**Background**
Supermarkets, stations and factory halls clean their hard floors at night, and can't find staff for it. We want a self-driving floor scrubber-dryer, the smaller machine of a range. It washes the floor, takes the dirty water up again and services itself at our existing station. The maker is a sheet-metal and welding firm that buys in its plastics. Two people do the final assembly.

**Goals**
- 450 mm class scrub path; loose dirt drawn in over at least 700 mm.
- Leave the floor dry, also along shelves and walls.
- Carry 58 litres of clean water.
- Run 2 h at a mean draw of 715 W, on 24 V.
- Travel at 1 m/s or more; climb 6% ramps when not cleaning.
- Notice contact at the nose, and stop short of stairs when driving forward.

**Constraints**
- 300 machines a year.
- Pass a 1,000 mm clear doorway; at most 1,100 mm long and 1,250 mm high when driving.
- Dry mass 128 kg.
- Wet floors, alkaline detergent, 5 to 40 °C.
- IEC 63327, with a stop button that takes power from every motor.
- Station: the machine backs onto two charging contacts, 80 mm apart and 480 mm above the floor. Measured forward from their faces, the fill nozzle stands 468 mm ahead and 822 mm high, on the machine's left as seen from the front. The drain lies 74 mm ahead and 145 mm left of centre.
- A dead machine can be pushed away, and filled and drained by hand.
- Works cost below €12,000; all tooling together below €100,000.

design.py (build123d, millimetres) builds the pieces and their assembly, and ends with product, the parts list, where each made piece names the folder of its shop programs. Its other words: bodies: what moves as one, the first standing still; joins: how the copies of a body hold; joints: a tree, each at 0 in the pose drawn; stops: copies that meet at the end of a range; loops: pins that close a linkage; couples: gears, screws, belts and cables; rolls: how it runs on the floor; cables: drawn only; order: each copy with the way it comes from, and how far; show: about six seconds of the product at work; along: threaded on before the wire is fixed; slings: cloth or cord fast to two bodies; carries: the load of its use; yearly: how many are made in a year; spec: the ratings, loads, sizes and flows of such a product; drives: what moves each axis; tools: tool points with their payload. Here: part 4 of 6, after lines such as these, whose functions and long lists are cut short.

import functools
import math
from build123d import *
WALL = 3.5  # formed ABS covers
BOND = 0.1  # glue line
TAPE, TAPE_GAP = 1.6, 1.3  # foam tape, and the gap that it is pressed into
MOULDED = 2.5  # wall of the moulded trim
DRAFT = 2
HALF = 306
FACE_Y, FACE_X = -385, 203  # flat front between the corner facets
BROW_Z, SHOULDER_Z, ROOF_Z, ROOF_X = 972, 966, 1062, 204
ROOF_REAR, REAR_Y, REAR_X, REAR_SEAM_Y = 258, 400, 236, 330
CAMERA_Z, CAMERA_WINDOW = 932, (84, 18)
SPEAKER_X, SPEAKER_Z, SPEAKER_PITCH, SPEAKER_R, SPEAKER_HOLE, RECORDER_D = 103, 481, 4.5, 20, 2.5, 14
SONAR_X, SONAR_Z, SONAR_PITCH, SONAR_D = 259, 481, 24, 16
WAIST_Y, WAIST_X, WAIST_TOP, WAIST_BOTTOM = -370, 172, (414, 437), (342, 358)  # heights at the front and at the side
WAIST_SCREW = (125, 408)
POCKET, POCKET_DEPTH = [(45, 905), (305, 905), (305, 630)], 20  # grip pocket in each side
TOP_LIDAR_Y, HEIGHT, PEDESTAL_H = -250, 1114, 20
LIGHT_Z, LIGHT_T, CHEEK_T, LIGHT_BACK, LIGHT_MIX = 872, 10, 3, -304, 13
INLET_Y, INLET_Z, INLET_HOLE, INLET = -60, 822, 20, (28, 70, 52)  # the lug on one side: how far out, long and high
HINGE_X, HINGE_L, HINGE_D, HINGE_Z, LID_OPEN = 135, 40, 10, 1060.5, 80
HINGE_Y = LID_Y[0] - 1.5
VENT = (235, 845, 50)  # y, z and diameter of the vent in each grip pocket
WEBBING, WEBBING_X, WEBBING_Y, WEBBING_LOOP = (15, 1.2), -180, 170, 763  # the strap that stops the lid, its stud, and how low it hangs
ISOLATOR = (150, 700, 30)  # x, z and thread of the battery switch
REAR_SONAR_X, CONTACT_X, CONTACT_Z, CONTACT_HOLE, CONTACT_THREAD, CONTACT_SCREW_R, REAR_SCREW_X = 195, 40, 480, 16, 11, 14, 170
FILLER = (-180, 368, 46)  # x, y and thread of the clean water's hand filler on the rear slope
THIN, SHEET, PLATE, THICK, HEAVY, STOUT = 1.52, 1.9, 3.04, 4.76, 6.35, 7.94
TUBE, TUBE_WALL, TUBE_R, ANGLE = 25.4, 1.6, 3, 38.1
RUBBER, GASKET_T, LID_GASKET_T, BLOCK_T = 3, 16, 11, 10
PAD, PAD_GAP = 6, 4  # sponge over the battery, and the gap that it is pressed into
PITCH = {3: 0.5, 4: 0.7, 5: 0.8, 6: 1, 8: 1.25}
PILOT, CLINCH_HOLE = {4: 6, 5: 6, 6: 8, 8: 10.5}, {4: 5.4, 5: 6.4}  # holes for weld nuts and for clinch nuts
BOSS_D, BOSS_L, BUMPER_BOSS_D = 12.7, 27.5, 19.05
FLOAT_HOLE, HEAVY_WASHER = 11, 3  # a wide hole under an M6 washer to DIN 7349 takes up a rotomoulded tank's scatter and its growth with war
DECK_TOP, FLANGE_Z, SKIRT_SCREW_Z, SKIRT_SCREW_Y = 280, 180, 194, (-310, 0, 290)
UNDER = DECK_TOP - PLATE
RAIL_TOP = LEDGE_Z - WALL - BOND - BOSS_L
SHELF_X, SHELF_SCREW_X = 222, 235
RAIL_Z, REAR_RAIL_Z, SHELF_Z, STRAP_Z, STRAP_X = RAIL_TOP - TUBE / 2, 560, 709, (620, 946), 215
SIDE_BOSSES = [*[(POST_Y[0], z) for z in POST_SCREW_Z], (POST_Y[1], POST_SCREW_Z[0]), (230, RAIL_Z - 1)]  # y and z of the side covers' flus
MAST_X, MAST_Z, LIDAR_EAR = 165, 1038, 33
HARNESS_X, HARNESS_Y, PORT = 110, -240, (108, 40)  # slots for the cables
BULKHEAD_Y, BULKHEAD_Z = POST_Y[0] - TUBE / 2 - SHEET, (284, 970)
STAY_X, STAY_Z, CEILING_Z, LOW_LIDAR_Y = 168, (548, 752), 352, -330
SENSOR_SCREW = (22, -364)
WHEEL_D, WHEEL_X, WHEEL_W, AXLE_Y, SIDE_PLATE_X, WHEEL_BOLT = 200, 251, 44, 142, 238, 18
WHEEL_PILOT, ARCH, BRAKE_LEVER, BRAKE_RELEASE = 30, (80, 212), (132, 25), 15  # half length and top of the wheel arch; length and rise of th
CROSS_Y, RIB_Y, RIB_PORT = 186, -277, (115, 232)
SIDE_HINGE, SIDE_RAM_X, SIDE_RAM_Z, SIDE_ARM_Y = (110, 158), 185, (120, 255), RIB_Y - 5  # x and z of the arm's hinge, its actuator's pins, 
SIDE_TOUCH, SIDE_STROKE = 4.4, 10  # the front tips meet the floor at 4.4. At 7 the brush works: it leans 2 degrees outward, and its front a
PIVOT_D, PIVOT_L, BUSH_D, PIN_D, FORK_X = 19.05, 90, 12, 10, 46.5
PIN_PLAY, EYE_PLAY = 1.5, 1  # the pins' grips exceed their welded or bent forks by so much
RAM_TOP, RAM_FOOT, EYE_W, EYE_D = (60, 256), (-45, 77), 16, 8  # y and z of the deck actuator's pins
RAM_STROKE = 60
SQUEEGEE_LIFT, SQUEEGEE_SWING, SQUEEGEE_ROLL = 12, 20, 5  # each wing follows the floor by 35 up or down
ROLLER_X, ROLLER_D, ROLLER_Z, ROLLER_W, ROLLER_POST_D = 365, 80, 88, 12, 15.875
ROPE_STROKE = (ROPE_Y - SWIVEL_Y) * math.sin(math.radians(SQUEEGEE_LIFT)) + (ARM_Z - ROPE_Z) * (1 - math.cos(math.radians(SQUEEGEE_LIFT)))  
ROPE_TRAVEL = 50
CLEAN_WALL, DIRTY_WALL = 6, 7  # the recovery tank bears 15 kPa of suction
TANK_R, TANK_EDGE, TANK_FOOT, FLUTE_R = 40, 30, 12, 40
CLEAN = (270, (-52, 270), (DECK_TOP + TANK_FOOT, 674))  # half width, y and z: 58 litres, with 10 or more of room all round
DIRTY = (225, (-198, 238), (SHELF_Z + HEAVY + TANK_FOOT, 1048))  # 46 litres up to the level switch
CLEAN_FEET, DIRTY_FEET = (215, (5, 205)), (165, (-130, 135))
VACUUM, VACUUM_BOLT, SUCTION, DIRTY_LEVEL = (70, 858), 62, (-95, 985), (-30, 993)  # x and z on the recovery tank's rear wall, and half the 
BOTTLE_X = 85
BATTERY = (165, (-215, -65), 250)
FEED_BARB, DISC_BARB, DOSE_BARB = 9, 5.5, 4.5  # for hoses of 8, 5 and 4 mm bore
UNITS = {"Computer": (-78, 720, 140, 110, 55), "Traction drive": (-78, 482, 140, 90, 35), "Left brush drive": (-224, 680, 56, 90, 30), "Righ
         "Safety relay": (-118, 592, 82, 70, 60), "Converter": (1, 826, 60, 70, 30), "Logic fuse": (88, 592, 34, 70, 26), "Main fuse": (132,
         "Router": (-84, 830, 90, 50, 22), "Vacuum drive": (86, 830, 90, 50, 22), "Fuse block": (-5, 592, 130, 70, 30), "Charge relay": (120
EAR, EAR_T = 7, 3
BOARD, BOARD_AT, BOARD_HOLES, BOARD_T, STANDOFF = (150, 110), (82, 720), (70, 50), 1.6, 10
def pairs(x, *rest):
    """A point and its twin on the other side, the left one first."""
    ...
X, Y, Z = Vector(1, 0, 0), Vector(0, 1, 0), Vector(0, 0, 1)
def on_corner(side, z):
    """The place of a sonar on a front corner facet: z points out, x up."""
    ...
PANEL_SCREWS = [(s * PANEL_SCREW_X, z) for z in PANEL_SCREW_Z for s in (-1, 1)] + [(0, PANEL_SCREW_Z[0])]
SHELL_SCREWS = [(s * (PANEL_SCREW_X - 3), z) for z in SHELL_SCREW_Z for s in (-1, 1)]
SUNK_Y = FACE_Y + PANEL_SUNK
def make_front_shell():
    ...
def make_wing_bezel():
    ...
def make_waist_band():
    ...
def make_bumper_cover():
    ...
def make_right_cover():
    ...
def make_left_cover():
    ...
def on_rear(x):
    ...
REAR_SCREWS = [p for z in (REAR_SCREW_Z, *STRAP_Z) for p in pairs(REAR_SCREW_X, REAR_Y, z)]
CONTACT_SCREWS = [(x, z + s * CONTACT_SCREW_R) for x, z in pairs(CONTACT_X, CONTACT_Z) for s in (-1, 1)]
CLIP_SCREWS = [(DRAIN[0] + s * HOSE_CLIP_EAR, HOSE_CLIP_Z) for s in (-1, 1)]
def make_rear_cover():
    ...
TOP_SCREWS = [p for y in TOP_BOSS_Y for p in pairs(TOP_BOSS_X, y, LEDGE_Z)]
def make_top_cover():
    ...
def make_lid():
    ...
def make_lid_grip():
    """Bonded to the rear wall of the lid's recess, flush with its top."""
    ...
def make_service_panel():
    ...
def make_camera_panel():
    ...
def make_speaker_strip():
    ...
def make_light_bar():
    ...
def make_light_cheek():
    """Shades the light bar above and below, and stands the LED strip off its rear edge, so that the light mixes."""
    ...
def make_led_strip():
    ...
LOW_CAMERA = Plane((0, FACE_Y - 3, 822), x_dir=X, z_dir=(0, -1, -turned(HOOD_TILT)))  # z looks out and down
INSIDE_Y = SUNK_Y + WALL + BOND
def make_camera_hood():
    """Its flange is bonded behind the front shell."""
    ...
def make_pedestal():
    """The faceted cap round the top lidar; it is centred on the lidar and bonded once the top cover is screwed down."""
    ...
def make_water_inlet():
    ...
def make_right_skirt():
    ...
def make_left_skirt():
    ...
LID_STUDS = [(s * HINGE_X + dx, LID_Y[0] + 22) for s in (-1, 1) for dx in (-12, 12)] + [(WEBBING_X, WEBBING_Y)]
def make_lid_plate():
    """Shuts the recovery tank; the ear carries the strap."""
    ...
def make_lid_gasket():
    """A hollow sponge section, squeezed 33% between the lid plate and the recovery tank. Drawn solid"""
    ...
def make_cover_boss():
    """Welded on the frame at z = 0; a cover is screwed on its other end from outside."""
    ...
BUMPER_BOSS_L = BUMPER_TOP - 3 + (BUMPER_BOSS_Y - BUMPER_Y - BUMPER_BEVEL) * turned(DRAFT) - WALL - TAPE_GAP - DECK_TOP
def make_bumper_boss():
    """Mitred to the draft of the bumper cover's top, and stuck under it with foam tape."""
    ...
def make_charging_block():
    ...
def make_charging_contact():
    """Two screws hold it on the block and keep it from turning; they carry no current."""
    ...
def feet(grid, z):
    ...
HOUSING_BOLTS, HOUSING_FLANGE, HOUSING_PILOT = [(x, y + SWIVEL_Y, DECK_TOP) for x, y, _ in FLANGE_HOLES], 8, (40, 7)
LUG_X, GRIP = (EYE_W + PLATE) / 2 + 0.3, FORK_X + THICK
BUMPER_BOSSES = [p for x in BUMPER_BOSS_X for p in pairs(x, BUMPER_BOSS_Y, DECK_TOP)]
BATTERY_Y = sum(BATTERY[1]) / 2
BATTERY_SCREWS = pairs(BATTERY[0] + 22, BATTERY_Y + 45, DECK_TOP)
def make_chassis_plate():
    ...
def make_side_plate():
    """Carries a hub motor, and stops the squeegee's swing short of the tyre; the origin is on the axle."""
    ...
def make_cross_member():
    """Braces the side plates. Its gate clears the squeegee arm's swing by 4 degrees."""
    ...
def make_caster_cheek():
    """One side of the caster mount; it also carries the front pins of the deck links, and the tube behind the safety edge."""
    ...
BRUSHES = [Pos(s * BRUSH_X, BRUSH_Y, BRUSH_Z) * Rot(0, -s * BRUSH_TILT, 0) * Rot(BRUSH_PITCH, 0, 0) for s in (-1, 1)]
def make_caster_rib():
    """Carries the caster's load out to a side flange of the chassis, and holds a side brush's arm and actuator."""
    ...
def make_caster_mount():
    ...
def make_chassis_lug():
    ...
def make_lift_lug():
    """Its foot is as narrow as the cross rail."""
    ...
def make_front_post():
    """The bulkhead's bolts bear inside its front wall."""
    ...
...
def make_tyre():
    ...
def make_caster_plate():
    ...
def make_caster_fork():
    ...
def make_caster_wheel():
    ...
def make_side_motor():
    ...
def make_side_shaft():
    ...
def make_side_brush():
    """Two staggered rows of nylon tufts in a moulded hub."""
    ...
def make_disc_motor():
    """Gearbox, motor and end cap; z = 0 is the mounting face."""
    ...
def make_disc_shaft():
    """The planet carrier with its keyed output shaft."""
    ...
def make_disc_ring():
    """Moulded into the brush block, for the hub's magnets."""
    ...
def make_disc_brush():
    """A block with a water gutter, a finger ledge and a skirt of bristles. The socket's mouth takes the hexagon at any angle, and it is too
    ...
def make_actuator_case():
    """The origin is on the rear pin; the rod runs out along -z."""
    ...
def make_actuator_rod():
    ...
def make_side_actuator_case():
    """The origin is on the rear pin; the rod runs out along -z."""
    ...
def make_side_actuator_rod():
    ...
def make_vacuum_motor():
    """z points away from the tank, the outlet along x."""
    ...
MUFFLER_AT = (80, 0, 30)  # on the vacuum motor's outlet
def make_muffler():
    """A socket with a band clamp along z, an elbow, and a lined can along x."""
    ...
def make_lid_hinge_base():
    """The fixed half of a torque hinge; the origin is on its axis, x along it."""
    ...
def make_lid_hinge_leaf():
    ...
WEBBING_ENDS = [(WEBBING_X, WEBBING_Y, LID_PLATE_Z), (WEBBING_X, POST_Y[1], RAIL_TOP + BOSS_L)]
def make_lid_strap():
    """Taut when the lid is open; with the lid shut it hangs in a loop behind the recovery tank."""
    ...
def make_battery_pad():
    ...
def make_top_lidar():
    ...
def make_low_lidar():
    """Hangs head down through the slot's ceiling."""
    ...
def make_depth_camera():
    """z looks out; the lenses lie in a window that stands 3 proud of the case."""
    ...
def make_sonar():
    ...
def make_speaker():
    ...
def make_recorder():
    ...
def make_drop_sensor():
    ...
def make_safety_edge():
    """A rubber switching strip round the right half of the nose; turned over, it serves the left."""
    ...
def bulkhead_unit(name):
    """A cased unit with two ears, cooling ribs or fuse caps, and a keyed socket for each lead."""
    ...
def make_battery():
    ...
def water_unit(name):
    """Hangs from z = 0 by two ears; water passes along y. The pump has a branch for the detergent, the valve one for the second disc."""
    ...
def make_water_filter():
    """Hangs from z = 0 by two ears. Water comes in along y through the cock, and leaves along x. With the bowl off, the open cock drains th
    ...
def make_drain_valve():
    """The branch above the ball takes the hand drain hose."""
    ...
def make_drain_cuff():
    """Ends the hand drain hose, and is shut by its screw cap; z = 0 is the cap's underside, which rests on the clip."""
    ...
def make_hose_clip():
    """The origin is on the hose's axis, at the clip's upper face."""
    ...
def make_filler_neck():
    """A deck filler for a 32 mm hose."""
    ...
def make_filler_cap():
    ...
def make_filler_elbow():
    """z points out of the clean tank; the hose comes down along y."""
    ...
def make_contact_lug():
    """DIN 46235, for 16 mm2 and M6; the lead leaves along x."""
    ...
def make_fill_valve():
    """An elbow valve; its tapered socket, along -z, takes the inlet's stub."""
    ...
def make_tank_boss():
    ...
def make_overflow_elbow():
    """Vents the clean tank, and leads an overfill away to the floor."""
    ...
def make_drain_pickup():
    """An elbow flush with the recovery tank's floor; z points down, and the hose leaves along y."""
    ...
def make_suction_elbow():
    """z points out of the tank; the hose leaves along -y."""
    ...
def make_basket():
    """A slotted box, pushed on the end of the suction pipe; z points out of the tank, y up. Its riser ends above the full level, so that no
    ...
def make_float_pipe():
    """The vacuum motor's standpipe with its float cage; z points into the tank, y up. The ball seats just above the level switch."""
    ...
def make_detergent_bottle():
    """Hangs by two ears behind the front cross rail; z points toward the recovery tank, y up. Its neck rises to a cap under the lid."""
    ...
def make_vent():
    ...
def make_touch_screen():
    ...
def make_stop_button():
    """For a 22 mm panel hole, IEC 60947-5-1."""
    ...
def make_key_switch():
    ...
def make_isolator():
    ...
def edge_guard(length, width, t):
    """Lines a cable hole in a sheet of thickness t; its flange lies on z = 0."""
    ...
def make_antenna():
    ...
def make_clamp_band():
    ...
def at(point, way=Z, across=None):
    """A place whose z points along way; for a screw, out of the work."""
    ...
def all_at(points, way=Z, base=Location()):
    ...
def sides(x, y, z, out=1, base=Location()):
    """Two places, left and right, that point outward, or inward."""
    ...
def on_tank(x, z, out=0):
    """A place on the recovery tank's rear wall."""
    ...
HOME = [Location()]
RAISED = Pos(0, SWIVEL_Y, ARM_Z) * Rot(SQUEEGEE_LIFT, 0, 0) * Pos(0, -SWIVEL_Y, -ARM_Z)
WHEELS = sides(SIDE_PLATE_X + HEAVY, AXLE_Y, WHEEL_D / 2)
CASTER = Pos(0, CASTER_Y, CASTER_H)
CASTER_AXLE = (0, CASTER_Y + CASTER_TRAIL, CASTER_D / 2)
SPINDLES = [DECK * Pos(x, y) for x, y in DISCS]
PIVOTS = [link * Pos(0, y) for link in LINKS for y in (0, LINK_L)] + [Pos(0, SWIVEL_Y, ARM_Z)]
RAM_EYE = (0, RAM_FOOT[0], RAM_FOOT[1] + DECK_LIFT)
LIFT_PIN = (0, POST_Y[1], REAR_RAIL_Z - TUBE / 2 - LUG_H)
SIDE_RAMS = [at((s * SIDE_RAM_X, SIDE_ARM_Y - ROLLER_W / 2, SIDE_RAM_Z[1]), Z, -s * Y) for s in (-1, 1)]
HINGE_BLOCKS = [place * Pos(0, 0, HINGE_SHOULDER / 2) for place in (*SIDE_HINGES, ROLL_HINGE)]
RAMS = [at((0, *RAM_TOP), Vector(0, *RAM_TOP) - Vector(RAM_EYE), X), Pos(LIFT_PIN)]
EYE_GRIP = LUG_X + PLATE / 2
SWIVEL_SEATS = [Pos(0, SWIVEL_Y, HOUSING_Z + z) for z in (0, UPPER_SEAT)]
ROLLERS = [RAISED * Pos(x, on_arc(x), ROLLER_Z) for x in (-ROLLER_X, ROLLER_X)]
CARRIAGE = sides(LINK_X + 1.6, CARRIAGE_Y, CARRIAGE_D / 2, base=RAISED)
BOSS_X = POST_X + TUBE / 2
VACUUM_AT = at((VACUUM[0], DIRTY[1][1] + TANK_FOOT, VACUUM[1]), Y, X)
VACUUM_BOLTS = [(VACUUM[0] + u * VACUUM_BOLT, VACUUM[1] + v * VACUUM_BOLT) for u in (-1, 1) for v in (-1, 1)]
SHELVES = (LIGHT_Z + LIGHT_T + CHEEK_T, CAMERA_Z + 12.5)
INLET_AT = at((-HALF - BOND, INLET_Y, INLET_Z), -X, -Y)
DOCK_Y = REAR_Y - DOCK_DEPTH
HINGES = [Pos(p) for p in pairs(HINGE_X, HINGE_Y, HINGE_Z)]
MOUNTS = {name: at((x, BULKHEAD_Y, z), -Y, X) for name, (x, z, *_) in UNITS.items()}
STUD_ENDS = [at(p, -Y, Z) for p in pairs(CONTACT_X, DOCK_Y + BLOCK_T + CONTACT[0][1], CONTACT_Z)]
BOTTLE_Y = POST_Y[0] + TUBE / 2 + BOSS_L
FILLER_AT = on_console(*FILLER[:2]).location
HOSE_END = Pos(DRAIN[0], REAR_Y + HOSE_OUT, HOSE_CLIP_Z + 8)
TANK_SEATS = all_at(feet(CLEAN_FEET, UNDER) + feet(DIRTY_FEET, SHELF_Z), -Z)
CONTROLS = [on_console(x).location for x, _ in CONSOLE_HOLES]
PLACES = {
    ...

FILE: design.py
    "Stay": [Pos(s * STAY_X, BULKHEAD_Y, sum(STAY_Z) / 2) * Rot(0, 90 - 90 * s, 0) for s in (-1, 1)],
    "Sensor bracket": [Pos(0, 0, z) for z in SHELVES],
    "Standoff": all_at(STANDOFFS, -Y),
    "IO board": [at((BOARD_AT[0], BULKHEAD_Y + SHEET - STANDOFF, BOARD_AT[1]), -Y, X)],
    "Board screw": all_at([(x, y - STANDOFF - BOARD_T, z) for x, y, z in STANDOFFS], -Y),
    **{name: [place] for name, place in MOUNTS.items()},
    "Unit screw": [place * Pos(0, s * (UNITS[name][3] / 2 + EAR), EAR_T) for name, place in MOUNTS.items() for s in (-1, 1)],
    "Low lidar": [Pos(0, LOW_LIDAR_Y, CEILING_Z + SHEET)], "Low lidar screw": all_at(pairs(LIDAR_EAR + 5, LOW_LIDAR_Y, CEILING_Z + SHEET + EAR_T)),
    "Light bar": [Pos(0, 0, LIGHT_Z)], "Light cheek": [Pos(0, 0, z) for z in (LIGHT_Z - CHEEK_T, LIGHT_Z + LIGHT_T)],
    "LED strip": [at((0, LIGHT_BACK + BOARD_T, LIGHT_Z + LIGHT_T / 2), -Y, X)],
    "Light screw": all_at(pairs(*SENSOR_SCREW, LIGHT_Z - CHEEK_T), -Z), "Light nut": all_at(pairs(*SENSOR_SCREW, SHELVES[0] + SHEET)),
    "Depth camera": [at((0, FACE_Y + WALL + BOND, CAMERA_Z), -Y, X), LOW_CAMERA.offset(-MOULDED - BOND).location],
    "Camera screw": all_at(pairs(*SENSOR_SCREW, SHELVES[1] + SHEET)),
    "Bulkhead bolt": all_at([(x, y + SHEET + TUBE_WALL, z) for x, y, z in BULKHEAD_BOLTS], Y), "Bulkhead nut": all_at(BULKHEAD_BOLTS, -Y),
    "Port guard": [at((x, BULKHEAD_Y + SHEET, z), Y, X) * Rot(0, 0, angle) for (x, z), angle in PORTS],
    "Slot guard": [at(p, -Z, X) for p in pairs(HARNESS_X, HARNESS_Y, UNDER)] + [at(p, -Y, X) for p in pairs(RIB_PORT[0], RIB_Y, RIB_PORT[1])],
    "Axle grommet": sides(SIDE_PLATE_X, AXLE_Y, WHEEL_D / 2, -1),
    "Left cover": HOME, "Right cover": HOME,
    "Cover boss": [at((s * BOSS_X, y, z), s * X) for s in (-1, 1) for y, z in SIDE_BOSSES] + all_at([(x, y, RAIL_TOP) for x, y, _ in TOP_SCREWS + WEBBING_ENDS[1:]])
    + all_at(pairs(BOTTLE_X, BOTTLE_Y - BOSS_L, RAIL_Z), Y),
    "Bumper boss": [Pos(p) for p in BUMPER_BOSSES],
    "Tape pad": [Pos(p) * Pos(0, 0, BUMPER_BOSS_L) * Rot(DRAFT, 0, 0) for p in BUMPER_BOSSES],
    "Cover screw": [at((s * HALF, y, z), s * X) for s in (-1, 1) for y, z in SIDE_BOSSES] + all_at(TOP_SCREWS),
    "Vent": sides(HALF - POCKET_DEPTH, *VENT[:2]),
    "Water inlet": [INLET_AT],
    "Fill valve": [at((-HALF - BOND + 20, INLET_Y, INLET_Z), X, Y)],
    "Battery": [Pos(0, BATTERY_Y, DECK_TOP + SHEET)], "Battery strap": [Pos(0, BATTERY_SCREWS[0][1], DECK_TOP)],
    "Battery pad": [Pos(0, BATTERY_SCREWS[0][1], DECK_TOP + SHEET + BATTERY[2] + PAD_GAP)],
    "Battery screw": all_at([(x, y, z + SHEET) for x, y, z in BATTERY_SCREWS]),
    "Clean tank": HOME, "Recovery tank": HOME,
    "Tank boss": all_at(feet(CLEAN_FEET, CLEAN[2][0]) + feet(DIRTY_FEET, DIRTY[2][0]), -Z) + [on_tank(*p) for p in VACUUM_BOLTS],
    "Hose port": [at(point, -way) for point, way, _ in CLEAN_PORTS[:2]], "Overflow elbow": [Pos(CLEAN_PORTS[2][0])],
    "Level sensor": [at(CLEAN_PORTS[3][0], -Z)], "Level switch": [on_tank(*DIRTY_LEVEL)],
    "Tank washer": TANK_SEATS, "Clean tank screw": [place * Pos(0, 0, HEAVY_WASHER) for place in TANK_SEATS[:4]],
    "Filler elbow": [at(CLEAN_PORTS[4][0], Y, -X)], "Filler neck": [FILLER_AT], "Filler cap": [FILLER_AT * Pos(0, 0, 4)], "Filler nut": [FILLER_AT * at((0, 0, -WALL), -Z)],
    "Drain cuff": [HOSE_END], "Hose clip": [HOSE_END], "Clip screw": all_at([(x, REAR_Y + EAR_T, z) for x, z in CLIP_SCREWS], Y), "Clip nut": all_at([(x, REAR_Y - WALL, z) for x, z in CLIP_SCREWS], -Y),
    "Drain pickup": [at(DIRTY_PORTS[3][0], -Z, -X)], "Suction elbow": [on_tank(*SUCTION)], "Basket": [on_tank(*SUCTION, -60)],
    "Float pipe": [at((VACUUM[0], DIRTY[1][1] - DIRTY_WALL, VACUUM[1]), -Y, X)],
    "Detergent bottle": [at((0, BOTTLE_Y, RAIL_Z), Y, -X)],
    "Bottle screw": all_at(pairs(BOTTLE_X, BOTTLE_Y + EAR_T, RAIL_Z), Y),
    "Tank rail": [Pos(0, y, SHELF_Z) for y in DIRTY_FEET[1]],
    "Rail screw": [place * Pos(0, 0, HEAVY_WASHER) for place in TANK_SEATS[4:]], "Shelf screw": all_at(feet((SHELF_SCREW_X, DIRTY_FEET[1]), SHELF_Z + HEAVY)),
    "Vacuum gasket": [on_tank(*VACUUM)], "Vacuum motor": [VACUUM_AT], "Muffler": [VACUUM_AT * at(MUFFLER_AT, X, Z)],
    "Vacuum screw": [on_tank(*p, TANK_FOOT + 4) for p in VACUUM_BOLTS],

    "Top lidar": [Pos(0, TOP_LIDAR_Y, MAST_Z)],
    "Mast screw": all_at(HINGE_SCREWS + pairs(LIDAR_EAR, TOP_LIDAR_Y, MAST_Z + EAR_T)),
    "Lid": HOME, "Lid grip": HOME, "Lid plate": [Pos(0, 0, LID_PLATE_Z)], "Lid gasket": [Pos(0, 0, LID_PLATE_Z)], "Lid hinge base": HINGES, "Lid hinge leaf": HINGES,
    "Lid stud": all_at([(*p, LID_PLATE_Z + PLATE) for p in LID_STUDS], -Z),
    "Lid nut": all_at([(*p, LID_PLATE_Z - EAR_T) for p in LID_STUDS[:4]] + [(*LID_STUDS[4], LID_PLATE_Z - WEBBING[1] - 0.8)], -Z),
    "Lid strap": HOME, "Strap washer": [at(Vector(end) + way * WEBBING[1], way) for end, way in zip(WEBBING_ENDS, (-Z, Z))], "Strap screw": [Pos(WEBBING_ENDS[1]) * Pos(0, 0, WEBBING[1] + 0.8)],
    "Top cover": HOME, "Pedestal": [Pos(0, TOP_LIDAR_Y, ROOF_Z + BOND)],
    **{name: [place] for name, place in zip(("Stop button", "Touch screen", "Key switch", "Antenna"), CONTROLS)},
    **{name: [CONTROLS[k] * at((0, 0, -WALL), -Z)] for name, k in (("Stop button nut", 0), ("Key switch nut", 2), ("Antenna nut", 3))},
    "Isolator": [at((ISOLATOR[0], REAR_Y, ISOLATOR[1]), Y, X)], "Isolator nut": [at((ISOLATOR[0], REAR_Y - WALL, ISOLATOR[1]), -Y)],
    "Rear cover": HOME, "Rear screw": all_at(REAR_SCREWS, Y),
    "Charging block": [at((0, DOCK_Y, CONTACT_Z), Y, X)], "Block screw": all_at([(x, DOCK_Y - WALL, z) for x, z in CONTACT_SCREWS], -Y),
    "Charging contact": [at(p, Y, X) for p in pairs(CONTACT_X, DOCK_Y + BLOCK_T, CONTACT_Z)],
    "Contact lug": STUD_ENDS, "Contact washer": [place * Pos(0, 0, 2) for place in STUD_ENDS], "Contact screw": [place * Pos(0, 0, 3.5) for place in STUD_ENDS],
    "Sonar": [on_corner(s, SONAR_Z).location for s in (-1, 1)] + [on_rear(s * REAR_SONAR_X).location for s in (-1, 1)],
    "Bumper cover": HOME, "Bumper screw": all_at([(x, y, UNDER) for x, y, _ in BUMPER_BOSSES], -Z),
    "Waist band": HOME, "Waist screw": all_at(pairs(WAIST_SCREW[0], WAIST_Y, WAIST_SCREW[1]), -Y),
    **{name: HOME for name in ("Front shell", "Wing bezel", "Camera hood", "Camera panel", "Speaker strip", "Service panel")},
    "Speaker": all_at(pairs(SPEAKER_X, INSIDE_Y, SPEAKER_Z), Y), "Recorder": [at((0, INSIDE_Y, SPEAKER_Z), Y, X)],
    "Panel nut": all_at([(x, INSIDE_Y, z) for x, z in PANEL_SCREWS], Y),
    "Shell screw": all_at([(x, SUNK_Y, z) for x, z in SHELL_SCREWS], -Y),
    "Panel screw": all_at([(x, SUNK_Y - SHEET, z) for x, z in PANEL_SCREWS], -Y),
}


def behind(screw, grip):
    """Places for the nuts of some screws, on the far face of what they clamp."""
    return [place * at((0, 0, -grip), -Z, Y) for place in PLACES[screw]]


REAR_NUTS, SHELF_NUTS = behind("Rear screw", WALL + BOND + PLATE), behind("Shelf screw", HEAVY + THICK)
RIB_NUTS, SHELL_NUTS = all_at(pairs(SIDE_RAM_X, RIB_Y, SIDE_RAM_Z[1]), -Y), behind("Shell screw", WALL + SHEET)
CAPTIVE = {  # the nuts that give a sheet its threads, by the copy that carries them
    "Weld nut M4": {"Mast-1": behind("Mast screw", EAR_T + PLATE)},
    "Weld nut M5": {"Chassis plate-1": behind("Water screw", EAR_T + PLATE) + behind("Skirt screw", THIN + PLATE) + REAR_NUTS[:2] + all_at(HOUSING_BOLTS), "Rear strap-1": REAR_NUTS[2:4], "Rear strap-2": REAR_NUTS[4:]},
    "Weld nut M6": {"Chassis plate-1": behind("Battery screw", SHEET + PLATE), "Shelf angle-1": SHELF_NUTS[::2], "Shelf angle-2": SHELF_NUTS[1::2], "Caster rib-1": RIB_NUTS[:1], "Caster rib-2": RIB_NUTS[1:]},
    "Weld nut M8": {"Beam plate-1": behind("Star knob", 2 * THICK)},
    "Clinch nut": {"Stay-1": SHELL_NUTS[::2], "Stay-2": SHELL_NUTS[1::2], "Slot ceiling-1": behind("Waist screw", WALL + SHEET) + behind("Low lidar screw", EAR_T + SHEET), "Bulkhead-1": behind("Unit screw", EAR_T + SHEET)},
}
PLACES.update({name: sum(hosts.values(), []) for name, hosts in CAPTIVE.items()})
PLACES.update({"Nipple nut": behind("Water nipple", PLATE), "Spout nut": behind("Overflow spout", PLATE), "Carriage nut": behind("Shoulder screw", ROLLER_W + 1.6 + THICK)[2:]})


def copies(name, piece):
    return [place * piece for place in PLACES[name]]


if __name__ == "__main__":
    assembly = Compound(children=[
        *copies("Chassis plate", make_chassis_plate()),  # Chassis plate
        *copies("Side plate", make_side_plate()),  # Side plate
        *copies("Cross member", make_cross_member()),  # Cross member
        *copies("Caster cheek", make_caster_cheek()),  # Caster cheek
        *copies("Caster mount", make_caster_mount()),  # Caster mount
        *copies("Caster rib", make_caster_rib()),  # Caster rib
        *copies("Chassis lug", make_chassis_lug()),  # Chassis lug
        *copies("Lift lug", make_lift_lug()),  # Lift lug
        *copies("Front post", make_front_post()),  # Front post
        *copies("Rear post", make_rear_post()),  # Rear post
        *copies("Top rail", make_top_rail()),  # Top rail
        *copies("Cross rail", make_cross_rail()),  # Cross rail
        *copies("Shelf angle", make_shelf_angle()),  # Shelf angle
        *copies("Rear strap", make_rear_strap()),  # Rear strap
        *copies("Mast", make_mast()),  # Mast
        *copies("Battery tray", make_battery_tray()),  # Battery tray
        *copies("Drip tray", make_drip_tray()),  # Drip tray
        *copies("Tank bearer", make_tank_bearer()),  # Tank bearer
        *copies("Cover boss", make_cover_boss()),  # Cover boss
        *copies("Weld nut M4", weld_nut(4)),  # Weld nut M4
        *copies("Weld nut M6", weld_nut(6)),  # Weld nut M6
        *copies("Weld nut M8", weld_nut(8)),  # Weld nut M8
        *copies("Weld nut M5", flanged_weld_nut()),  # Weld nut M5
        *copies("Wheel stator", make_wheel_stator()),  # Wheel stator
        *copies("Wheel rotor", make_wheel_rotor()),  # Wheel rotor
        *copies("Tyre", make_tyre()),  # Tyre
        *copies("Brake lever", make_brake_lever()),  # Brake lever
        *copies("Wheel bearing", sleeve((37, 0, 7), bore=25.05)),  # Wheel bearing
        *copies("Wheel screw", cap_screw(8, 16)),  # Wheel screw
        *copies("Caster plate", make_caster_plate()),  # Caster plate
        *copies("Caster fork", make_caster_fork()),  # Caster fork
        *copies("Caster wheel", make_caster_wheel()),  # Caster wheel
        *copies("Caster screw", cap_screw(8, 12)),  # Caster screw
        *copies("Drop sensor", make_drop_sensor()),  # Drop sensor
        *copies("Drop sensor screw", cap_screw(3, 10)),  # Drop sensor screw
        *copies("Water filter", make_water_filter()),  # Water filter
        *copies("Water pump", water_unit("pump")),  # Water pump
        *copies("Water valve", water_unit("valve")),  # Water valve
        *copies("Dosing pump", water_unit("doser")),  # Dosing pump
        *copies("Water screw", cap_screw(5, 12)),  # Water screw
        *copies("Drain valve", make_drain_valve()),  # Drain valve
        *copies("Overflow spout", sleeve((16, -12, 0), (24, 0, 4), (FEED_BARB, 4, 24), bore=7)),  # Overflow spout
        *copies("Spout nut", plain_nut(16, 22, 6)),  # Spout nut
        *copies("Side bracket", make_side_bracket()),  # Side bracket
        *copies("Side arm", make_side_arm()),  # Side arm
        *copies("Hinge block", make_hinge_block()),  # Hinge block
        *copies("Hinge bush", flanged_bush()),  # Hinge bush
        *copies("Hinge screw", hinge_screw()),  # Hinge screw
        *copies("Hinge nut", plain_nut(8, 13, 6.8)),  # Hinge nut
        *copies("Side actuator case", make_side_actuator_case()),  # Side actuator case
        *copies("Side actuator rod", make_side_actuator_rod()),  # Side actuator rod
        *copies("Side pin", shoulder_screw()),  # Side pin
        *copies("Side pin nut", plain_nut(6, 10, 5.2)),  # Side pin nut
        *copies("Side motor", make_side_motor()),  # Side motor
        *copies("Side shaft", make_side_shaft()),  # Side shaft
        *copies("Side brush", make_side_brush()),  # Side brush
        *copies("Side motor screw", cap_screw(5, 12)),  # Side motor screw
        *copies("Brush washer", sleeve((15, 0, 1.2), bore=5.3)),  # Brush washer
        *copies("Brush screw", wing_screw(5, 12)),  # Brush screw
        *copies("Deck plate", make_deck_plate()),  # Deck plate
        *copies("Deck rim", make_deck_rim()),  # Deck rim
        *copies("Splash skirt", make_splash_skirt()),  # Splash skirt
        *copies("Clamp band", make_clamp_band()),  # Clamp band
        *copies("Deck cheek", make_deck_cheek()),  # Deck cheek
        *copies("Deck lug", make_deck_lug()),  # Deck lug
        *copies("Disc motor", make_disc_motor()),  # Disc motor
        *copies("Disc shaft", make_disc_shaft()),  # Disc shaft
        *copies("Key", make_key()),  # Key
        *copies("Brush hub", make_brush_hub()),  # Brush hub
        *copies("Disc brush", make_disc_brush()),  # Disc brush
        *copies("Disc ring", make_disc_ring()),  # Disc ring
        *copies("Disc motor screw", cap_screw(6, 14)),  # Disc motor screw
        *copies("Magnet", sleeve((12, 0, 4))),  # Magnet
        *copies("End washer", sleeve((18, 0, 1.6), bore=6.4)),  # End washer
        *copies("End screw", cap_screw(6, 14)),  # End screw
        *copies("Water nipple", sleeve((8, -8, 0), (13, 0, 5), (DISC_BARB, 5, 18), bore=3.8)),  # Water nipple
        *copies("Nipple nut", plain_nut(8, 13)),  # Nipple nut
        *copies("Link plate", make_link_plate()),  # Link plate
        *copies("Pivot tube", make_pivot_tube()),  # Pivot tube
        *copies("Pivot bush", flanged_bush()),  # Pivot bush
        *copies("Pivot pin", clevis_pin(PIN_D, 2 * GRIP + PIN_PLAY, 8, 1)),  # Pivot pin
        *copies("Pivot clip", e_clip(8, 16, 1)),  # Pivot clip
        *copies("Actuator case", make_actuator_case()),  # Actuator case
        *copies("Actuator rod", make_actuator_rod()),  # Actuator rod
        *copies("Eye pin", clevis_pin(EYE_D, 2 * EYE_GRIP + EYE_PLAY, 6, 0.7)),  # Eye pin
        *copies("Eye clip", e_clip(6, 12, 0.7)),  # Eye clip
        *copies("Swivel housing", make_swivel_housing()),  # Swivel housing
        *copies("Swivel outer ring", sleeve((32, 0, 9), bore=20.4)),  # Swivel outer ring
        *copies("Swivel inner ring", sleeve((20.4, 0, 9), bore=15)),  # Swivel inner ring
        *copies("Housing screw", cap_screw(5, 16)),  # Housing screw
        *copies("Bearing spacer", make_bearing_spacer()),  # Bearing spacer
        *copies("Swivel spindle", make_swivel_spindle()),  # Swivel spindle
        *copies("Swivel fork", make_swivel_fork()),  # Swivel fork
        *copies("Arm plate", make_arm_plate()),  # Arm plate
        *copies("Rope bar", make_rope_bar()),  # Rope bar
        *copies("Pitch block", make_pitch_block()),  # Pitch block
        *copies("Pitch screw", cap_screw(6, 14)),  # Pitch screw
        *copies("Mount plate", make_mount_plate()),  # Mount plate
        *copies("Beam plate", make_beam_plate()),  # Beam plate
        *copies("Front wall", make_front_wall()),  # Front wall
        *copies("Rear wall", make_rear_wall()),  # Rear wall
        *copies("Channel end", make_channel_end()),  # Channel end
        *copies("Front blade", make_front_blade()),  # Front blade
        *copies("Rear blade", make_rear_blade()),  # Rear blade
        *copies("Front strap", make_front_strap()),  # Front strap
        *copies("Rear blade strap", make_rear_blade_strap()),  # Rear blade strap
        *copies("Blade screw", button_screw(4, 10)),  # Blade screw
        *copies("Spigot", make_spigot()),  # Spigot
        *copies("Star knob", make_star_knob()),  # Star knob
        *copies("Roller post", make_roller_post()),  # Roller post
        *copies("Bumper roller", make_bumper_roller()),  # Bumper roller
        *copies("Carriage wheel", make_carriage_wheel()),  # Carriage wheel
        *copies("Carriage washer", sleeve((12, 0, 1.6), bore=6.4)),  # Carriage washer
        *copies("Shoulder screw", shoulder_screw()),  # Shoulder screw
        *copies("Carriage nut", plain_nut(6, 10, 3.2)),  # Carriage nut
        *copies("Left skirt", make_left_skirt()),  # Left skirt
        *copies("Right skirt", make_right_skirt()),  # Right skirt
        *copies("Safety edge", make_safety_edge()),  # Safety edge
        *copies("Skirt screw", button_screw(5, 10)),  # Skirt screw
        *copies("Bulkhead", make_bulkhead()),  # Bulkhead
        *copies("Slot ceiling", make_slot_ceiling()),  # Slot ceiling
        *copies("Stay", make_stay()),  # Stay
        *copies("Sensor bracket", make_sensor_bracket()),  # Sensor bracket
        *copies("Drop bracket", make_drop_bracket()),  # Drop bracket
        *copies("Clinch nut", sleeve((CLINCH_HOLE[4], -0.9, 0), (7.9, 0, 2), bore=4)),  # Clinch nut
        *copies("Standoff", sleeve((4.2, 0, STANDOFF), bore=3)),  # Standoff
        *copies("IO board", make_io_board()),  # IO board
        *copies("Board screw", cap_screw(3, 6)),  # Board screw
        *copies("Computer", bulkhead_unit("Computer")),  # Computer
        *copies("Traction drive", bulkhead_unit("Traction drive")),  # Traction drive
        *copies("Left brush drive", bulkhead_unit("Left brush drive")),  # Left brush drive
        *copies("Right brush drive", bulkhead_unit("Right brush drive")),  # Right brush drive
        *copies("Safety relay", bulkhead_unit("Safety relay")),  # Safety relay
        *copies("Converter", bulkhead_unit("Converter")),  # Converter
        *copies("Logic fuse", bulkhead_unit("Logic fuse")),  # Logic fuse
        *copies("Main fuse", bulkhead_unit("Main fuse")),  # Main fuse
        *copies("Contactor", bulkhead_unit("Contactor")),  # Contactor
        *copies("Router", bulkhead_unit("Router")),  # Router
        *copies("Vacuum drive", bulkhead_unit("Vacuum drive")),  # Vacuum drive
        *copies("Fuse block", bulkhead_unit("Fuse block")),  # Fuse block
        *copies("Charge relay", bulkhead_unit("Charge relay")),  # Charge relay
        *copies("Unit screw", cap_screw(4, 8)),  # Unit screw
        *copies("Low lidar", make_low_lidar()),  # Low lidar
        *copies("Low lidar screw", cap_screw(4, 8)),  # Low lidar screw
        *copies("Light bar", make_light_bar()),  # Light bar
        *copies("Light cheek", make_light_cheek()),  # Light cheek
        *copies("LED strip", make_led_strip()),  # LED strip
        *copies("Light screw", button_screw(4, 25)),  # Light screw
        *copies("Light nut", lock_nut(4)),  # Light nut
        *copies("Depth camera", make_depth_camera()),  # Depth camera
        *copies("Camera screw", cap_screw(4, 8)),  # Camera screw
        *copies("Bulkhead bolt", cap_screw(5, 8)),  # Bulkhead bolt
        *copies("Bulkhead nut", sleeve((CLINCH_HOLE[5], -0.9, 0), (8.7, 0, 2), bore=5)),  # Bulkhead nut
        *copies("Port guard", edge_guard(*PORT, SHEET)),  # Port guard
        *copies("Slot guard", edge_guard(*PORT, PLATE)),  # Slot guard
        *copies("Axle grommet", sleeve((16.6, -6, 0), (22, 0, 2), bore=11)),  # Axle grommet
        *copies("Left cover", make_left_cover()),  # Left cover
        *copies("Right cover", make_right_cover()),  # Right cover
        *copies("Cover screw", sunk_screw(12)),  # Cover screw
        *copies("Vent", make_vent()),  # Vent
        *copies("Water inlet", make_water_inlet()),  # Water inlet
        *copies("Fill valve", make_fill_valve()),  # Fill valve
        *copies("Battery", make_battery()),  # Battery
        *copies("Battery strap", make_battery_strap()),  # Battery strap
        *copies("Battery screw", cap_screw(6, 10)),  # Battery screw
        *copies("Battery pad", make_battery_pad()),  # Battery pad
        *copies("Clean tank", make_clean_tank()),  # Clean tank
        *copies("Recovery tank", make_recovery_tank()),  # Recovery tank
        *copies("Tank boss", make_tank_boss()),  # Tank boss
        *copies("Hose port", sleeve((14, -CLEAN_WALL, 0), (28, 0, 4), (FEED_BARB, 4, 20), bore=7)),  # Hose port
        *copies("Overflow elbow", make_overflow_elbow()),  # Overflow elbow
        *copies("Level sensor", sleeve((16, -16, 0), (28, 0, 4), (18, 4, 20))),  # Level sensor
        *copies("Clean tank screw", cap_screw(6, 14)),  # Clean tank screw
        *copies("Tank washer", sleeve((17, 0, HEAVY_WASHER), bore=6.4)),  # Tank washer
        *copies("Filler elbow", make_filler_elbow()),  # Filler elbow
        *copies("Filler neck", make_filler_neck()),  # Filler neck
        *copies("Filler cap", make_filler_cap()),  # Filler cap
        *copies("Filler nut", plain_nut(FILLER[2], 52, 6)),  # Filler nut
        *copies("Drain cuff", make_drain_cuff()),  # Drain cuff
        *copies("Hose clip", make_hose_clip()),  # Hose clip
        *copies("Clip screw", button_screw(4, 12)),  # Clip screw
        *copies("Clip nut", lock_nut(4)),  # Clip nut
        *copies("Level switch", sleeve((16, -24, 0), (28, 0, 4), (18, 4, 20))),  # Level switch
        *copies("Drain pickup", make_drain_pickup()),  # Drain pickup
        *copies("Suction elbow", make_suction_elbow()),  # Suction elbow
        *copies("Basket", make_basket()),  # Basket
        *copies("Float pipe", make_float_pipe()),  # Float pipe
        *copies("Detergent bottle", make_detergent_bottle()),  # Detergent bottle
        *copies("Bottle screw", cap_screw(4, 10)),  # Bottle screw
        *copies("Tank rail", make_tank_rail()),  # Tank rail
        *copies("Rail screw", cap_screw(6, 16)),  # Rail screw
        *copies("Shelf screw", cap_screw(6, 16)),  # Shelf screw
        *copies("Vacuum gasket", make_vacuum_gasket()),  # Vacuum gasket
        *copies("Vacuum motor", make_vacuum_motor()),  # Vacuum motor
        *copies("Muffler", make_muffler()),  # Muffler
        *copies("Vacuum screw", cap_screw(6, 12)),  # Vacuum screw
        *copies("Top lidar", make_top_lidar()),  # Top lidar
        *copies("Mast screw", cap_screw(4, 10)),  # Mast screw
        *copies("Lid", make_lid()),  # Lid
        *copies("Lid grip", make_lid_grip()),  # Lid grip
        *copies("Lid plate", make_lid_plate()),  # Lid plate
        *copies("Lid gasket", make_lid_gasket()),  # Lid gasket
        *copies("Lid strap", make_lid_strap()),  # Lid strap
        *copies("Strap washer", sleeve((9, 0, 0.8), bore=4.3)),  # Strap washer
        *copies("Strap screw", cap_screw(4, 10)),  # Strap screw
        *copies("Lid hinge base", make_lid_hinge_base()),  # Lid hinge base
        *copies("Lid hinge leaf", make_lid_hinge_leaf()),  # Lid hinge leaf
        *copies("Lid stud", clinch_stud(4, 12)),  # Lid stud
        *copies("Lid nut", lock_nut(4)),  # Lid nut
        *copies("Top cover", make_top_cover()),  # Top cover
        *copies("Pedestal", make_pedestal()),  # Pedestal
        *copies("Stop button", make_stop_button()),  # Stop button
        *copies("Touch screen", make_touch_screen()),  # Touch screen
        *copies("Key switch", make_key_switch()),  # Key switch
        *copies("Antenna", make_antenna()),  # Antenna
        *copies("Stop button nut", plain_nut(22, 27)),  # Stop button nut
        *copies("Key switch nut", plain_nut(16, 21)),  # Key switch nut
        *copies("Antenna nut", plain_nut(6, 11)),  # Antenna nut
        *copies("Isolator", make_isolator()),  # Isolator
        *copies("Isolator nut", plain_nut(ISOLATOR[2], 36)),  # Isolator nut
        *copies("Rear cover", make_rear_cover()),  # Rear cover
        *copies("Rear screw", button_screw(5, 12)),  # Rear screw
        *copies("Charging block", make_charging_block()),  # Charging block
        *copies("Block screw", button_screw(4, 20)),  # Block screw
        *copies("Charging contact", make_charging_contact()),  # Charging contact
        *copies("Contact lug", make_contact_lug()),  # Contact lug
        *copies("Contact washer", sleeve((14, 0, 1.5), bore=6.4)),  # Contact washer
        *copies("Contact screw", cap_screw(6, 12)),  # Contact screw
        *copies("Sonar", make_sonar()),  # Sonar
        *copies("Bumper cover", make_bumper_cover()),  # Bumper cover
        *copies("Bumper boss", make_bumper_boss()),  # Bumper boss
        *copies("Tape pad", sleeve((BUMPER_BOSS_D, 0, TAPE))),  # Tape pad
        *copies("Bumper screw", cap_screw(5, 16)),  # Bumper screw
        *copies("Waist band", make_waist_band()),  # Waist band
        *copies("Waist screw", button_screw(4, 10)),  # Waist screw
        *copies("Front shell", make_front_shell()),  # Front shell
        *copies("Wing bezel", make_wing_bezel()),  # Wing bezel
        *copies("Camera hood", make_camera_hood()),  # Camera hood
        *copies("Camera panel", make_camera_panel()),  # Camera panel
        *copies("Speaker strip", make_speaker_strip()),  # Speaker strip
        *copies("Service panel", make_service_panel()),  # Service panel
        *copies("Speaker", make_speaker()),  # Speaker
        *copies("Recorder", make_recorder()),  # Recorder
        *copies("Panel nut", sleeve((16, 0, 1.2), (7, 1.2, 6), bore=4)),  # Panel nut
        *copies("Shell screw", sunk_screw(10)),  # Shell screw
        *copies("Panel screw", button_screw(4, 12)),  # Panel screw
    ])


# ---- How it holds together, moves and is assembled
def each(*names):
    return [f"{name}-{k + 1}" for name in names for k in range(len(PLACES[name]))]


def some(name, *numbers):
    return [f"{name}-{k}" for k in numbers]


def nth(k, *names):
    return [f"{name}-{k}" for name in names]


def nuts_on(*hosts):
    return [copy for copy, host in CARRIER.items() if host in hosts]


def place_of(copy):
    name, _, k = copy.rpartition("-")
    return PLACES[name][int(k) - 1]


def put(names, way, travel=60):
    return {"put": names, "from": way, "travel": travel}


def fit(names, travel=50, way=Z):
    """Steps that bring copies in along their own axis, those that point the same way together."""
    steps = {}
    for copy in names:
        steps.setdefault(tuple(round(v, 5) + 0.0 for v in Plane(place_of(copy)).from_local_coords(way) - place_of(copy).position), []).append(copy)
    return [put(group, axis, travel) for axis, group in steps.items()]


def lead(names, *moves):
    """A way in of several straight moves, listed from the place outward."""
    return {"put": names, "path": [Vector(move) for move in moves]}


def aside(name, first, *steps):
    """A group that is built on the bench, starting with its first copies."""
    return {"group": name, "steps": [{"put": first}, *[s for step in steps for s in (step if isinstance(step, list) else [step])]]}


def joined(how, hosts, *names):
    return [[name, host, how] for host in ([hosts] if isinstance(hosts, str) else hosts) for name in names]


def matched(how, first, second):
    return [[a, b, how] for a, b in zip(first, second)]


def hinge(name, on, place, moves=None, **more):
    """A hinge about the z axis of a place."""
    return {"name": name, "type": "hinge", "on": on, "moves": moves or name, "at": place.position, "axis": Plane(place).z_dir, **more}


def bore(d, mouth, way, depth, pitch=None):
    return {"male": False, "d": d, "pitch": pitch or PITCH[d], "from": mouth, "to": Vector(mouth) + way * depth}


def stud(*sizes):
    return {**bore(*sizes), "male": True}


def unit(name, finish, material, grams, threads=(), **more):
    return {"bought": name, "finish": finish, "material": material, "grams": grams, **({"threads": threads} if threads else {}), **more}


HUB_MOTOR = "hub servo motor 200 mm, 24 V 300 W, with brake, hand release lever and 1024-line encoder"
CASTER_UNIT = "swivel castor 100 mm, 150 kg"
SIDE_GEARMOTOR = "geared DC motor 24 V 40 W, 25:1, sealed"
DISC_GEARMOTOR = "geared brushless motor 24 V 200 W, 10:1, with Hall sensors and lip seal"
ACTUATOR = "linear actuator 24 V 20 W, 60 mm, 500 N, self-locking, with limit switches and a sprung rod (100 N preload, 10 N/mm over 10 mm)"
SIDE_ACTUATOR = "micro linear actuator 24 V 6 W, 10 mm, 150 N, self-locking, with limit switches"
BUSH = "flanged polymer bush 10x12x12"
SHOULDER_SCREW = "shoulder screw ISO 7379 8x12 M6, A2"
TORQUE_HINGE = "torque hinge 3.5 N m"
DISC_BRUSH = "disc brush 250 mm, nylon bristle, with a steel ring"
HANDS = (("left", 1), ("right", 2))
CARRIER = {copy: host for name, hosts in CAPTIVE.items() for copy, host in zip(each(name), [host for host, places in hosts.items() for _ in places])}


def link_frame(k):
    return some("Link plate", 2 * k - 1, 2 * k) + some("Pivot tube", 2 * k - 1, 2 * k) + some("Pivot bush", *range(4 * k - 3, 4 * k + 1))


def link_steps(k):
    plates, tubes = some("Link plate", 2 * k - 1, 2 * k), some("Pivot tube", 2 * k - 1, 2 * k)
    return aside(f"link {k}", plates[:1], put(tubes, X, 100), put(plates[1:], X), fit(link_frame(k)[4:], 20))


def side_arm(k):
    return nth(k, "Side arm", "Side bracket", "Hinge block", "Side motor", "Side pin", "Side pin nut") + some("Hinge bush", 2 * k - 1, 2 * k) + some("Side motor screw", *range(4 * k - 3, 4 * k + 1))


def side_steps(k):
    return aside(f"side unit {k}", [f"Side arm-{k}"], put(nth(k, "Hinge block", "Side bracket"), -Y), fit(some("Hinge bush", 2 * k - 1, 2 * k), 20), fit(nth(k, "Side motor", "Side shaft")), fit(side_arm(k)[-4:]),
                 put(nth(k, "Side actuator case", "Side actuator rod"), Z, 100), fit([f"Side pin-{k}"], 30), fit([f"Side pin nut-{k}"], 15))


BODIES = {
    "frame": ["Chassis plate-1"],
    **{f"{hand} wheel": nth(k, "Wheel rotor", "Tyre") + some("Wheel bearing", 2 * k - 1, 2 * k) for hand, k in HANDS},
    "caster": ["Caster fork-1"], "caster wheel": ["Caster wheel-1"],
    **{f"{hand} brake lever": [f"Brake lever-{k}"] for hand, k in HANDS},
    **{f"{hand} side arm": side_arm(k) for hand, k in HANDS},
    **{f"{hand} side actuator": [f"Side actuator case-{k}"] for hand, k in HANDS}, **{f"{hand} side rod": [f"Side actuator rod-{k}"] for hand, k in HANDS},
    **{f"{hand} side brush": nth(k, "Side shaft", "Side brush", "Brush washer", "Brush screw") for hand, k in HANDS},
    "lower link": link_frame(1), "upper link": link_frame(2),
    "deck": each("Deck plate", "Deck rim", "Splash skirt", "Clamp band", "Deck cheek", "Deck lug", "Disc motor", "Disc motor screw", "Water nipple", "Nipple nut") + some("Pivot pin", 2, 4) + some("Pivot clip", 2, 4) + nth(2, "Eye pin", "Eye clip"),
    **{f"{hand} disc": nth(k, "Disc shaft", "Key", "Brush hub", "Disc brush", "Disc ring", "End washer", "End screw") + some("Magnet", *range(3 * k - 2, 3 * k + 1)) for hand, k in HANDS},
    "deck actuator": ["Actuator case-1"], "deck rod": ["Actuator rod-1"], "squeegee actuator": ["Actuator case-2"], "squeegee rod": ["Actuator rod-2"],
    "swivel": each("Swivel spindle", "Swivel fork", "Swivel inner ring", "Bearing spacer") + nth(3, "End washer", "End screw") + nth(5, "Pivot pin", "Pivot clip"),
    "squeegee": each("Arm plate", "Rope bar", "Pitch block", "Pitch screw", "Carriage washer", "Carriage nut") + ["Pivot tube-5", "Hinge screw-3"] + some("Pivot bush", 9, 10) + some("Shoulder screw", 3, 4),
    "beam": each("Mount plate", "Beam plate", "Front wall", "Rear wall", "Front blade", "Rear blade", "Front strap", "Rear blade strap", "Blade screw", "Spigot", "Star knob", "Roller post", "Channel end", "Weld nut M8")
    + ["Hinge block-3"] + some("Hinge bush", 5, 6) + some("Shoulder screw", 1, 2),
    **{f"{hand} roller": [f"Bumper roller-{k}"] for hand, k in HANDS},
    **{f"{hand} carriage wheel": [f"Carriage wheel-{k}"] for hand, k in HANDS},
    "lid": each("Lid", "Lid grip", "Lid plate", "Lid gasket", "Lid hinge leaf", "Lid stud", "Lid nut") + ["Strap washer-1"],
}

JOINS = [
    # MIG welds of the chassis and frame
    *joined("weld", "Chassis plate-1", *each("Side plate", "Cross member", "Caster cheek", "Caster rib", "Front post", "Rear post", "Battery tray", "Chassis lug")),
    *joined("weld", "Cross member-1", *each("Side plate")), *joined("weld", "Caster mount-1", *each("Caster cheek")), *matched("weld", each("Caster rib"), each("Caster cheek")),
    *[join for k in (1, 2) for join in joined("weld", nth(k, "Front post", "Rear post"), *nth(k, "Top rail", "Shelf angle"))],
    *joined("weld", each("Top rail"), *some("Cross rail", 1, 2)), *joined("weld", each("Rear post"), "Cross rail-3", "Rear strap-1"),
    *joined("weld", "Cross rail-2", "Rear strap-2"), *joined("weld", "Cross rail-3", *each("Lift lug")), *joined("weld", "Cross rail-1", "Mast-1"),
    *matched("weld", each("Cover boss"), [host for k in (1, 2) for host in nth(k, "Front post", "Front post", "Rear post", "Top rail")] + some("Top rail", 1, 2, 1, 2) + some("Cross rail", 2, 1, 1)),
    *joined("weld", "Cross rail-4", *each("Caster cheek")), *joined("weld", "Drip tray-1", *each("Shelf angle")),
    *[join for k in (1, 2) for join in joined("weld", f"Side arm-{k}", *nth(k, "Side bracket", "Hinge block"))],
    # Projection-welded and clinched nuts
    *[[copy, host, "weld" if "Weld" in copy else "press"] for copy, host in CARRIER.items()],
    # Spot welds and clinch parts of the electronics frame
    *joined("weld", "Bulkhead-1", *each("Slot ceiling", "Stay", "Sensor bracket")), *joined("weld", "Slot ceiling-1", *each("Drop bracket")), *joined("press", "Bulkhead-1", *each("Standoff", "Bulkhead nut")),
    # TIG welds in stainless
    *joined("weld", "Deck plate-1", *each("Deck rim", "Deck cheek", "Deck lug")),
    *[join for k in (1, 2) for join in joined("weld", link_frame(k)[:2], *link_frame(k)[2:4])],
    *joined("weld", each("Arm plate"), "Pivot tube-5", "Rope bar-1"), ["Hinge block-3", "Mount plate-1", "weld"], *joined("weld", "Swivel fork-1", "Swivel spindle-1"),
    *joined("weld", "Beam plate-1", *each("Front wall", "Rear wall", "Channel end", "Spigot", "Roller post")),
    # Bushes, bearings, magnets and clamps
    *matched("press", each("Pivot bush"), [tube for tube in each("Pivot tube") for _ in range(2)]),
    *joined("press", "Swivel housing-1", *each("Swivel outer ring")), *matched("press", each("Hinge bush"), some("Hinge block", 1, 1, 2, 2, 3, 3)),
    *matched("glue", each("Magnet"), some("Brush hub", 1, 1, 1, 2, 2, 2)), *matched("magnet", each("Magnet"), some("Disc ring", 1, 1, 1, 2, 2, 2)),
    # The band draws the splash skirt onto the rim; the muffler has a band of its own
    ["Clamp band-1", "Splash skirt-1", "clamp"], ["Splash skirt-1", "Deck rim-1", "clamp"], ["Muffler-1", "Vacuum motor-1", "clamp"], ["Drain cuff-1", "Hose clip-1", "clamp"],
    # Spin and hot-plate welds on the tanks; push fits and a gasket
    *joined("weld", "Clean tank-1", *some("Tank boss", 1, 2, 3, 4), *each("Hose port", "Overflow elbow", "Level sensor", "Filler elbow")),
    *joined("weld", "Recovery tank-1", *some("Tank boss", *range(5, 13)), *each("Drain pickup", "Suction elbow", "Float pipe", "Level switch")),
    ["Fill valve-1", "Water inlet-1", "press"], ["Basket-1", "Suction elbow-1", "press"], ["Vacuum gasket-1", "Vacuum motor-1", "glue"],
    # Guards at the cable holes, the battery's pad and the clean tank's bearers
    *joined("glue", "Bulkhead-1", *each("Port guard")), *matched("glue", each("Slot guard"), some("Chassis plate", 1, 1) + each("Caster rib")), *matched("press", each("Axle grommet"), each("Wheel stator")),
    ["Battery pad-1", "Battery strap-1", "glue"], *joined("glue", "Chassis plate-1", *each("Tank bearer")),
    # Bonded to the covers
    *joined("glue", "Bumper cover-1", *each("Tape pad")), *matched("glue", each("Bumper boss"), each("Tape pad")),
    *matched("glue", each("Vent"), each("Left cover", "Right cover")), *matched("glue", each("Safety edge"), each("Left skirt", "Right skirt")), ["Lid grip-1", "Lid-1", "glue"],
    *joined("glue", "Front shell-1", *each("Wing bezel", "Camera hood", "Camera panel", "Speaker strip", "Speaker", "Recorder", "Panel nut"), *some("Sonar", 1, 2)),
    ["Water inlet-1", "Left cover-1", "glue"], *joined("glue", "Rear cover-1", *some("Sonar", 3, 4)), *joined("glue", "Top cover-1", "Pedestal-1", "Touch screen-1"), ["Depth camera-2", "Camera hood-1", "glue"],
    *joined("glue", "Lid plate-1", "Lid-1", "Lid gasket-1"), *joined("press", "Lid plate-1", *each("Lid stud")), *joined("glue", each("Light cheek"), "LED strip-1"),
]

ROPE_RATIO = -SQUEEGEE_LIFT / ROPE_STROKE  # holds while the rope is taut; on a level floor the arm rests on its wheels at -12 degrees and the rope goes slack

JOINTS = [
    *[hinge(f"{hand} wheel", "frame", at(WHEELS[k - 1].position, X)) for hand, k in HANDS],
    hinge("caster", "frame", CASTER), hinge("caster wheel", "caster", at(CASTER_AXLE, X)),
    *[hinge(f"{hand} brake lever", "frame", at(WHEELS[k - 1].position, X), range=[0, BRAKE_RELEASE], holds_by=nth(k, "Wheel stator", "Brake lever")) for hand, k in HANDS],
    *[joint for hand, k in HANDS for joint in (
        hinge(f"{hand} side arm", "frame", HINGE_BLOCKS[k - 1]), hinge(f"{hand} side actuator", "frame", at(SIDE_RAMS[k - 1].position, Y)),
        {"name": f"{hand} side lift", "type": "slide", "on": f"{hand} side actuator", "moves": f"{hand} side rod", "at": SIDE_RAMS[k - 1].position, "axis": -Z, "range": [0, SIDE_STROKE]},
        hinge(f"{hand} side brush", f"{hand} side arm", BRUSHES[k - 1]))],
    hinge("lower link", "frame", PLACES["Pivot tube"][0]), hinge("upper link", "frame", PLACES["Pivot tube"][2]), hinge("deck", "upper link", PLACES["Pivot tube"][3]),
    hinge("deck actuator", "frame", at((0, *RAM_TOP), X)),
    {"name": "deck lift", "type": "slide", "on": "deck actuator", "moves": "deck rod", "at": RAM_EYE, "axis": -Plane(RAMS[0]).z_dir, "range": [0, RAM_STROKE]},
    *[hinge(f"{hand} disc", "deck", SPINDLES[k - 1]) for hand, k in HANDS],
    hinge("squeegee swing", "frame", SWIVEL_SEATS[0], "swivel", range=[-SQUEEGEE_SWING, SQUEEGEE_SWING]),
    hinge("squeegee arm", "swivel", at(PIVOTS[-1].position, X), "squeegee", range=[ROPE_TRAVEL * ROPE_RATIO, 0]),
    hinge("squeegee roll", "squeegee", HINGE_BLOCKS[2], "beam", range=[-SQUEEGEE_ROLL, SQUEEGEE_ROLL], holds_by="load"),  # the floor levels the beam; raised, it hangs level below its hinge
    hinge("squeegee actuator", "frame", at(LIFT_PIN, X), slack=True),  # hangs on its pin, in line with the rope
    {"name": "squeegee lift", "type": "slide", "on": "squeegee actuator", "moves": "squeegee rod", "at": LIFT_PIN, "axis": -Z, "range": [0, ROPE_TRAVEL]},
    *[hinge(f"{hand} roller", "beam", ROLLERS[k - 1]) for hand, k in HANDS],
    *[hinge(f"{hand} carriage wheel", "squeegee", CARRIAGE[k - 1]) for hand, k in HANDS],
    # The hinges' friction, 7 N m, holds the lid at any angle against its 4 N m; the strap ends its swing
    hinge("lid", "frame", at((0, HINGE_Y, HINGE_Z), X), range=[0, LID_OPEN], holds_by=["Lid hinge base-1", "Lid hinge leaf-1"]),
]

ORDER = [
    aside("chassis", ["Chassis plate-1"], fit(nuts_on("Chassis plate-1"), 10), put(each("Chassis lug"), -Z), put(each("Cross member"), -Z), put(each("Side plate"), -Z), put(each("Caster cheek"), -Z),
          put(each("Caster rib"), -Z), put(each("Caster mount"), -Z), put(["Cross rail-4"], -Y), put(each("Battery tray", "Front post", "Rear post"), Z), put(each("Shelf angle"), Z, 300), put(["Cross rail-3"], Y), put(each("Lift lug"), -Z),
          put(each("Top rail"), Z), put(some("Cross rail", 1, 2), Z), put(each("Rear strap"), Y), put(each("Mast"), Z), fit(nuts_on(*each("Shelf angle", "Rear strap", "Mast")), 10),
          fit(nuts_on(*each("Caster rib")), 10), fit(each("Cover boss"), 60), put(each("Drip tray"), -Z)),
    {"put": ["@chassis"]}, *fit(each("Slot guard"), 20),
    *[put(nth(k, "Wheel stator", "Wheel rotor", "Tyre", "Brake lever") + some("Wheel bearing", 2 * k - 1, 2 * k), s * X, 90) for s, k in ((-1, 1), (1, 2))], *fit(each("Wheel screw", "Axle grommet"), 30),
    put(each("Caster plate", "Caster fork", "Caster wheel"), -Z), *fit(each("Caster screw"), 20),
    *[step for k in (1, 2) for step in (side_steps(k), put([f"@side unit {k}"], -Z, 300))],
    *fit(some("Hinge screw", 1, 2), 120), *fit(each("Hinge nut"), 15), lead(some("Side pin", 3, 4), -30 * Y, -250 * Z),
    put(some("Drop sensor", 1, 2, 3, 4) + each("Water filter", "Water pump", "Water valve", "Dosing pump"), -Z, 220), put(each("Drain valve", "Overflow spout", "Tank bearer"), Z, 100),
    *fit(some("Drop sensor screw", *range(1, 9)) + each("Water screw", "Spout nut"), 20),
    aside("spindle", ["Swivel fork-1"], put(["Swivel spindle-1"], Z)),
    aside("swivel", ["Swivel housing-1"], put(nth(1, "Swivel outer ring", "Swivel inner ring"), -Z), put(each("Bearing spacer"), Z, 90), put(nth(2, "Swivel outer ring", "Swivel inner ring"), Z), put(["@spindle"], -Z, 100),
          fit(["End washer-3"]), fit(["End screw-3"])),
    put(["@swivel"], -Z, 250), *fit(each("Housing screw"), 250),
    aside("clean tank", ["Clean tank-1"], fit(some("Tank boss", 1, 2, 3, 4) + each("Hose port", "Overflow elbow", "Level sensor", "Filler elbow"))),
    lead(["@clean tank"], 13 * Z, -40 * Y, 620 * X), *fit(some("Tank washer", 1, 2, 3, 4), 300), *fit(each("Clean tank screw"), 300),  # it slides in from the right side
    aside("mount", ["Mount plate-1"], put(["Hinge block-3"], Plane(RAISED).z_dir), fit(some("Hinge bush", 5, 6), 20)),
    aside("arm", ["Arm plate-1"], put(["Pivot tube-5", "Rope bar-1"], X, 100), put(["Arm plate-2"], X), fit(some("Pivot bush", 9, 10), 20), put(each("Pitch block"), Plane(RAISED).y_dir), fit(each("Pitch screw"), 20),
          put(["@mount"], Plane(RAISED).y_dir), fit(["Hinge screw-3"]), fit(each("Carriage washer")), fit(each("Carriage wheel")),
          fit(some("Shoulder screw", 3, 4)), fit(each("Carriage nut"), 15)),
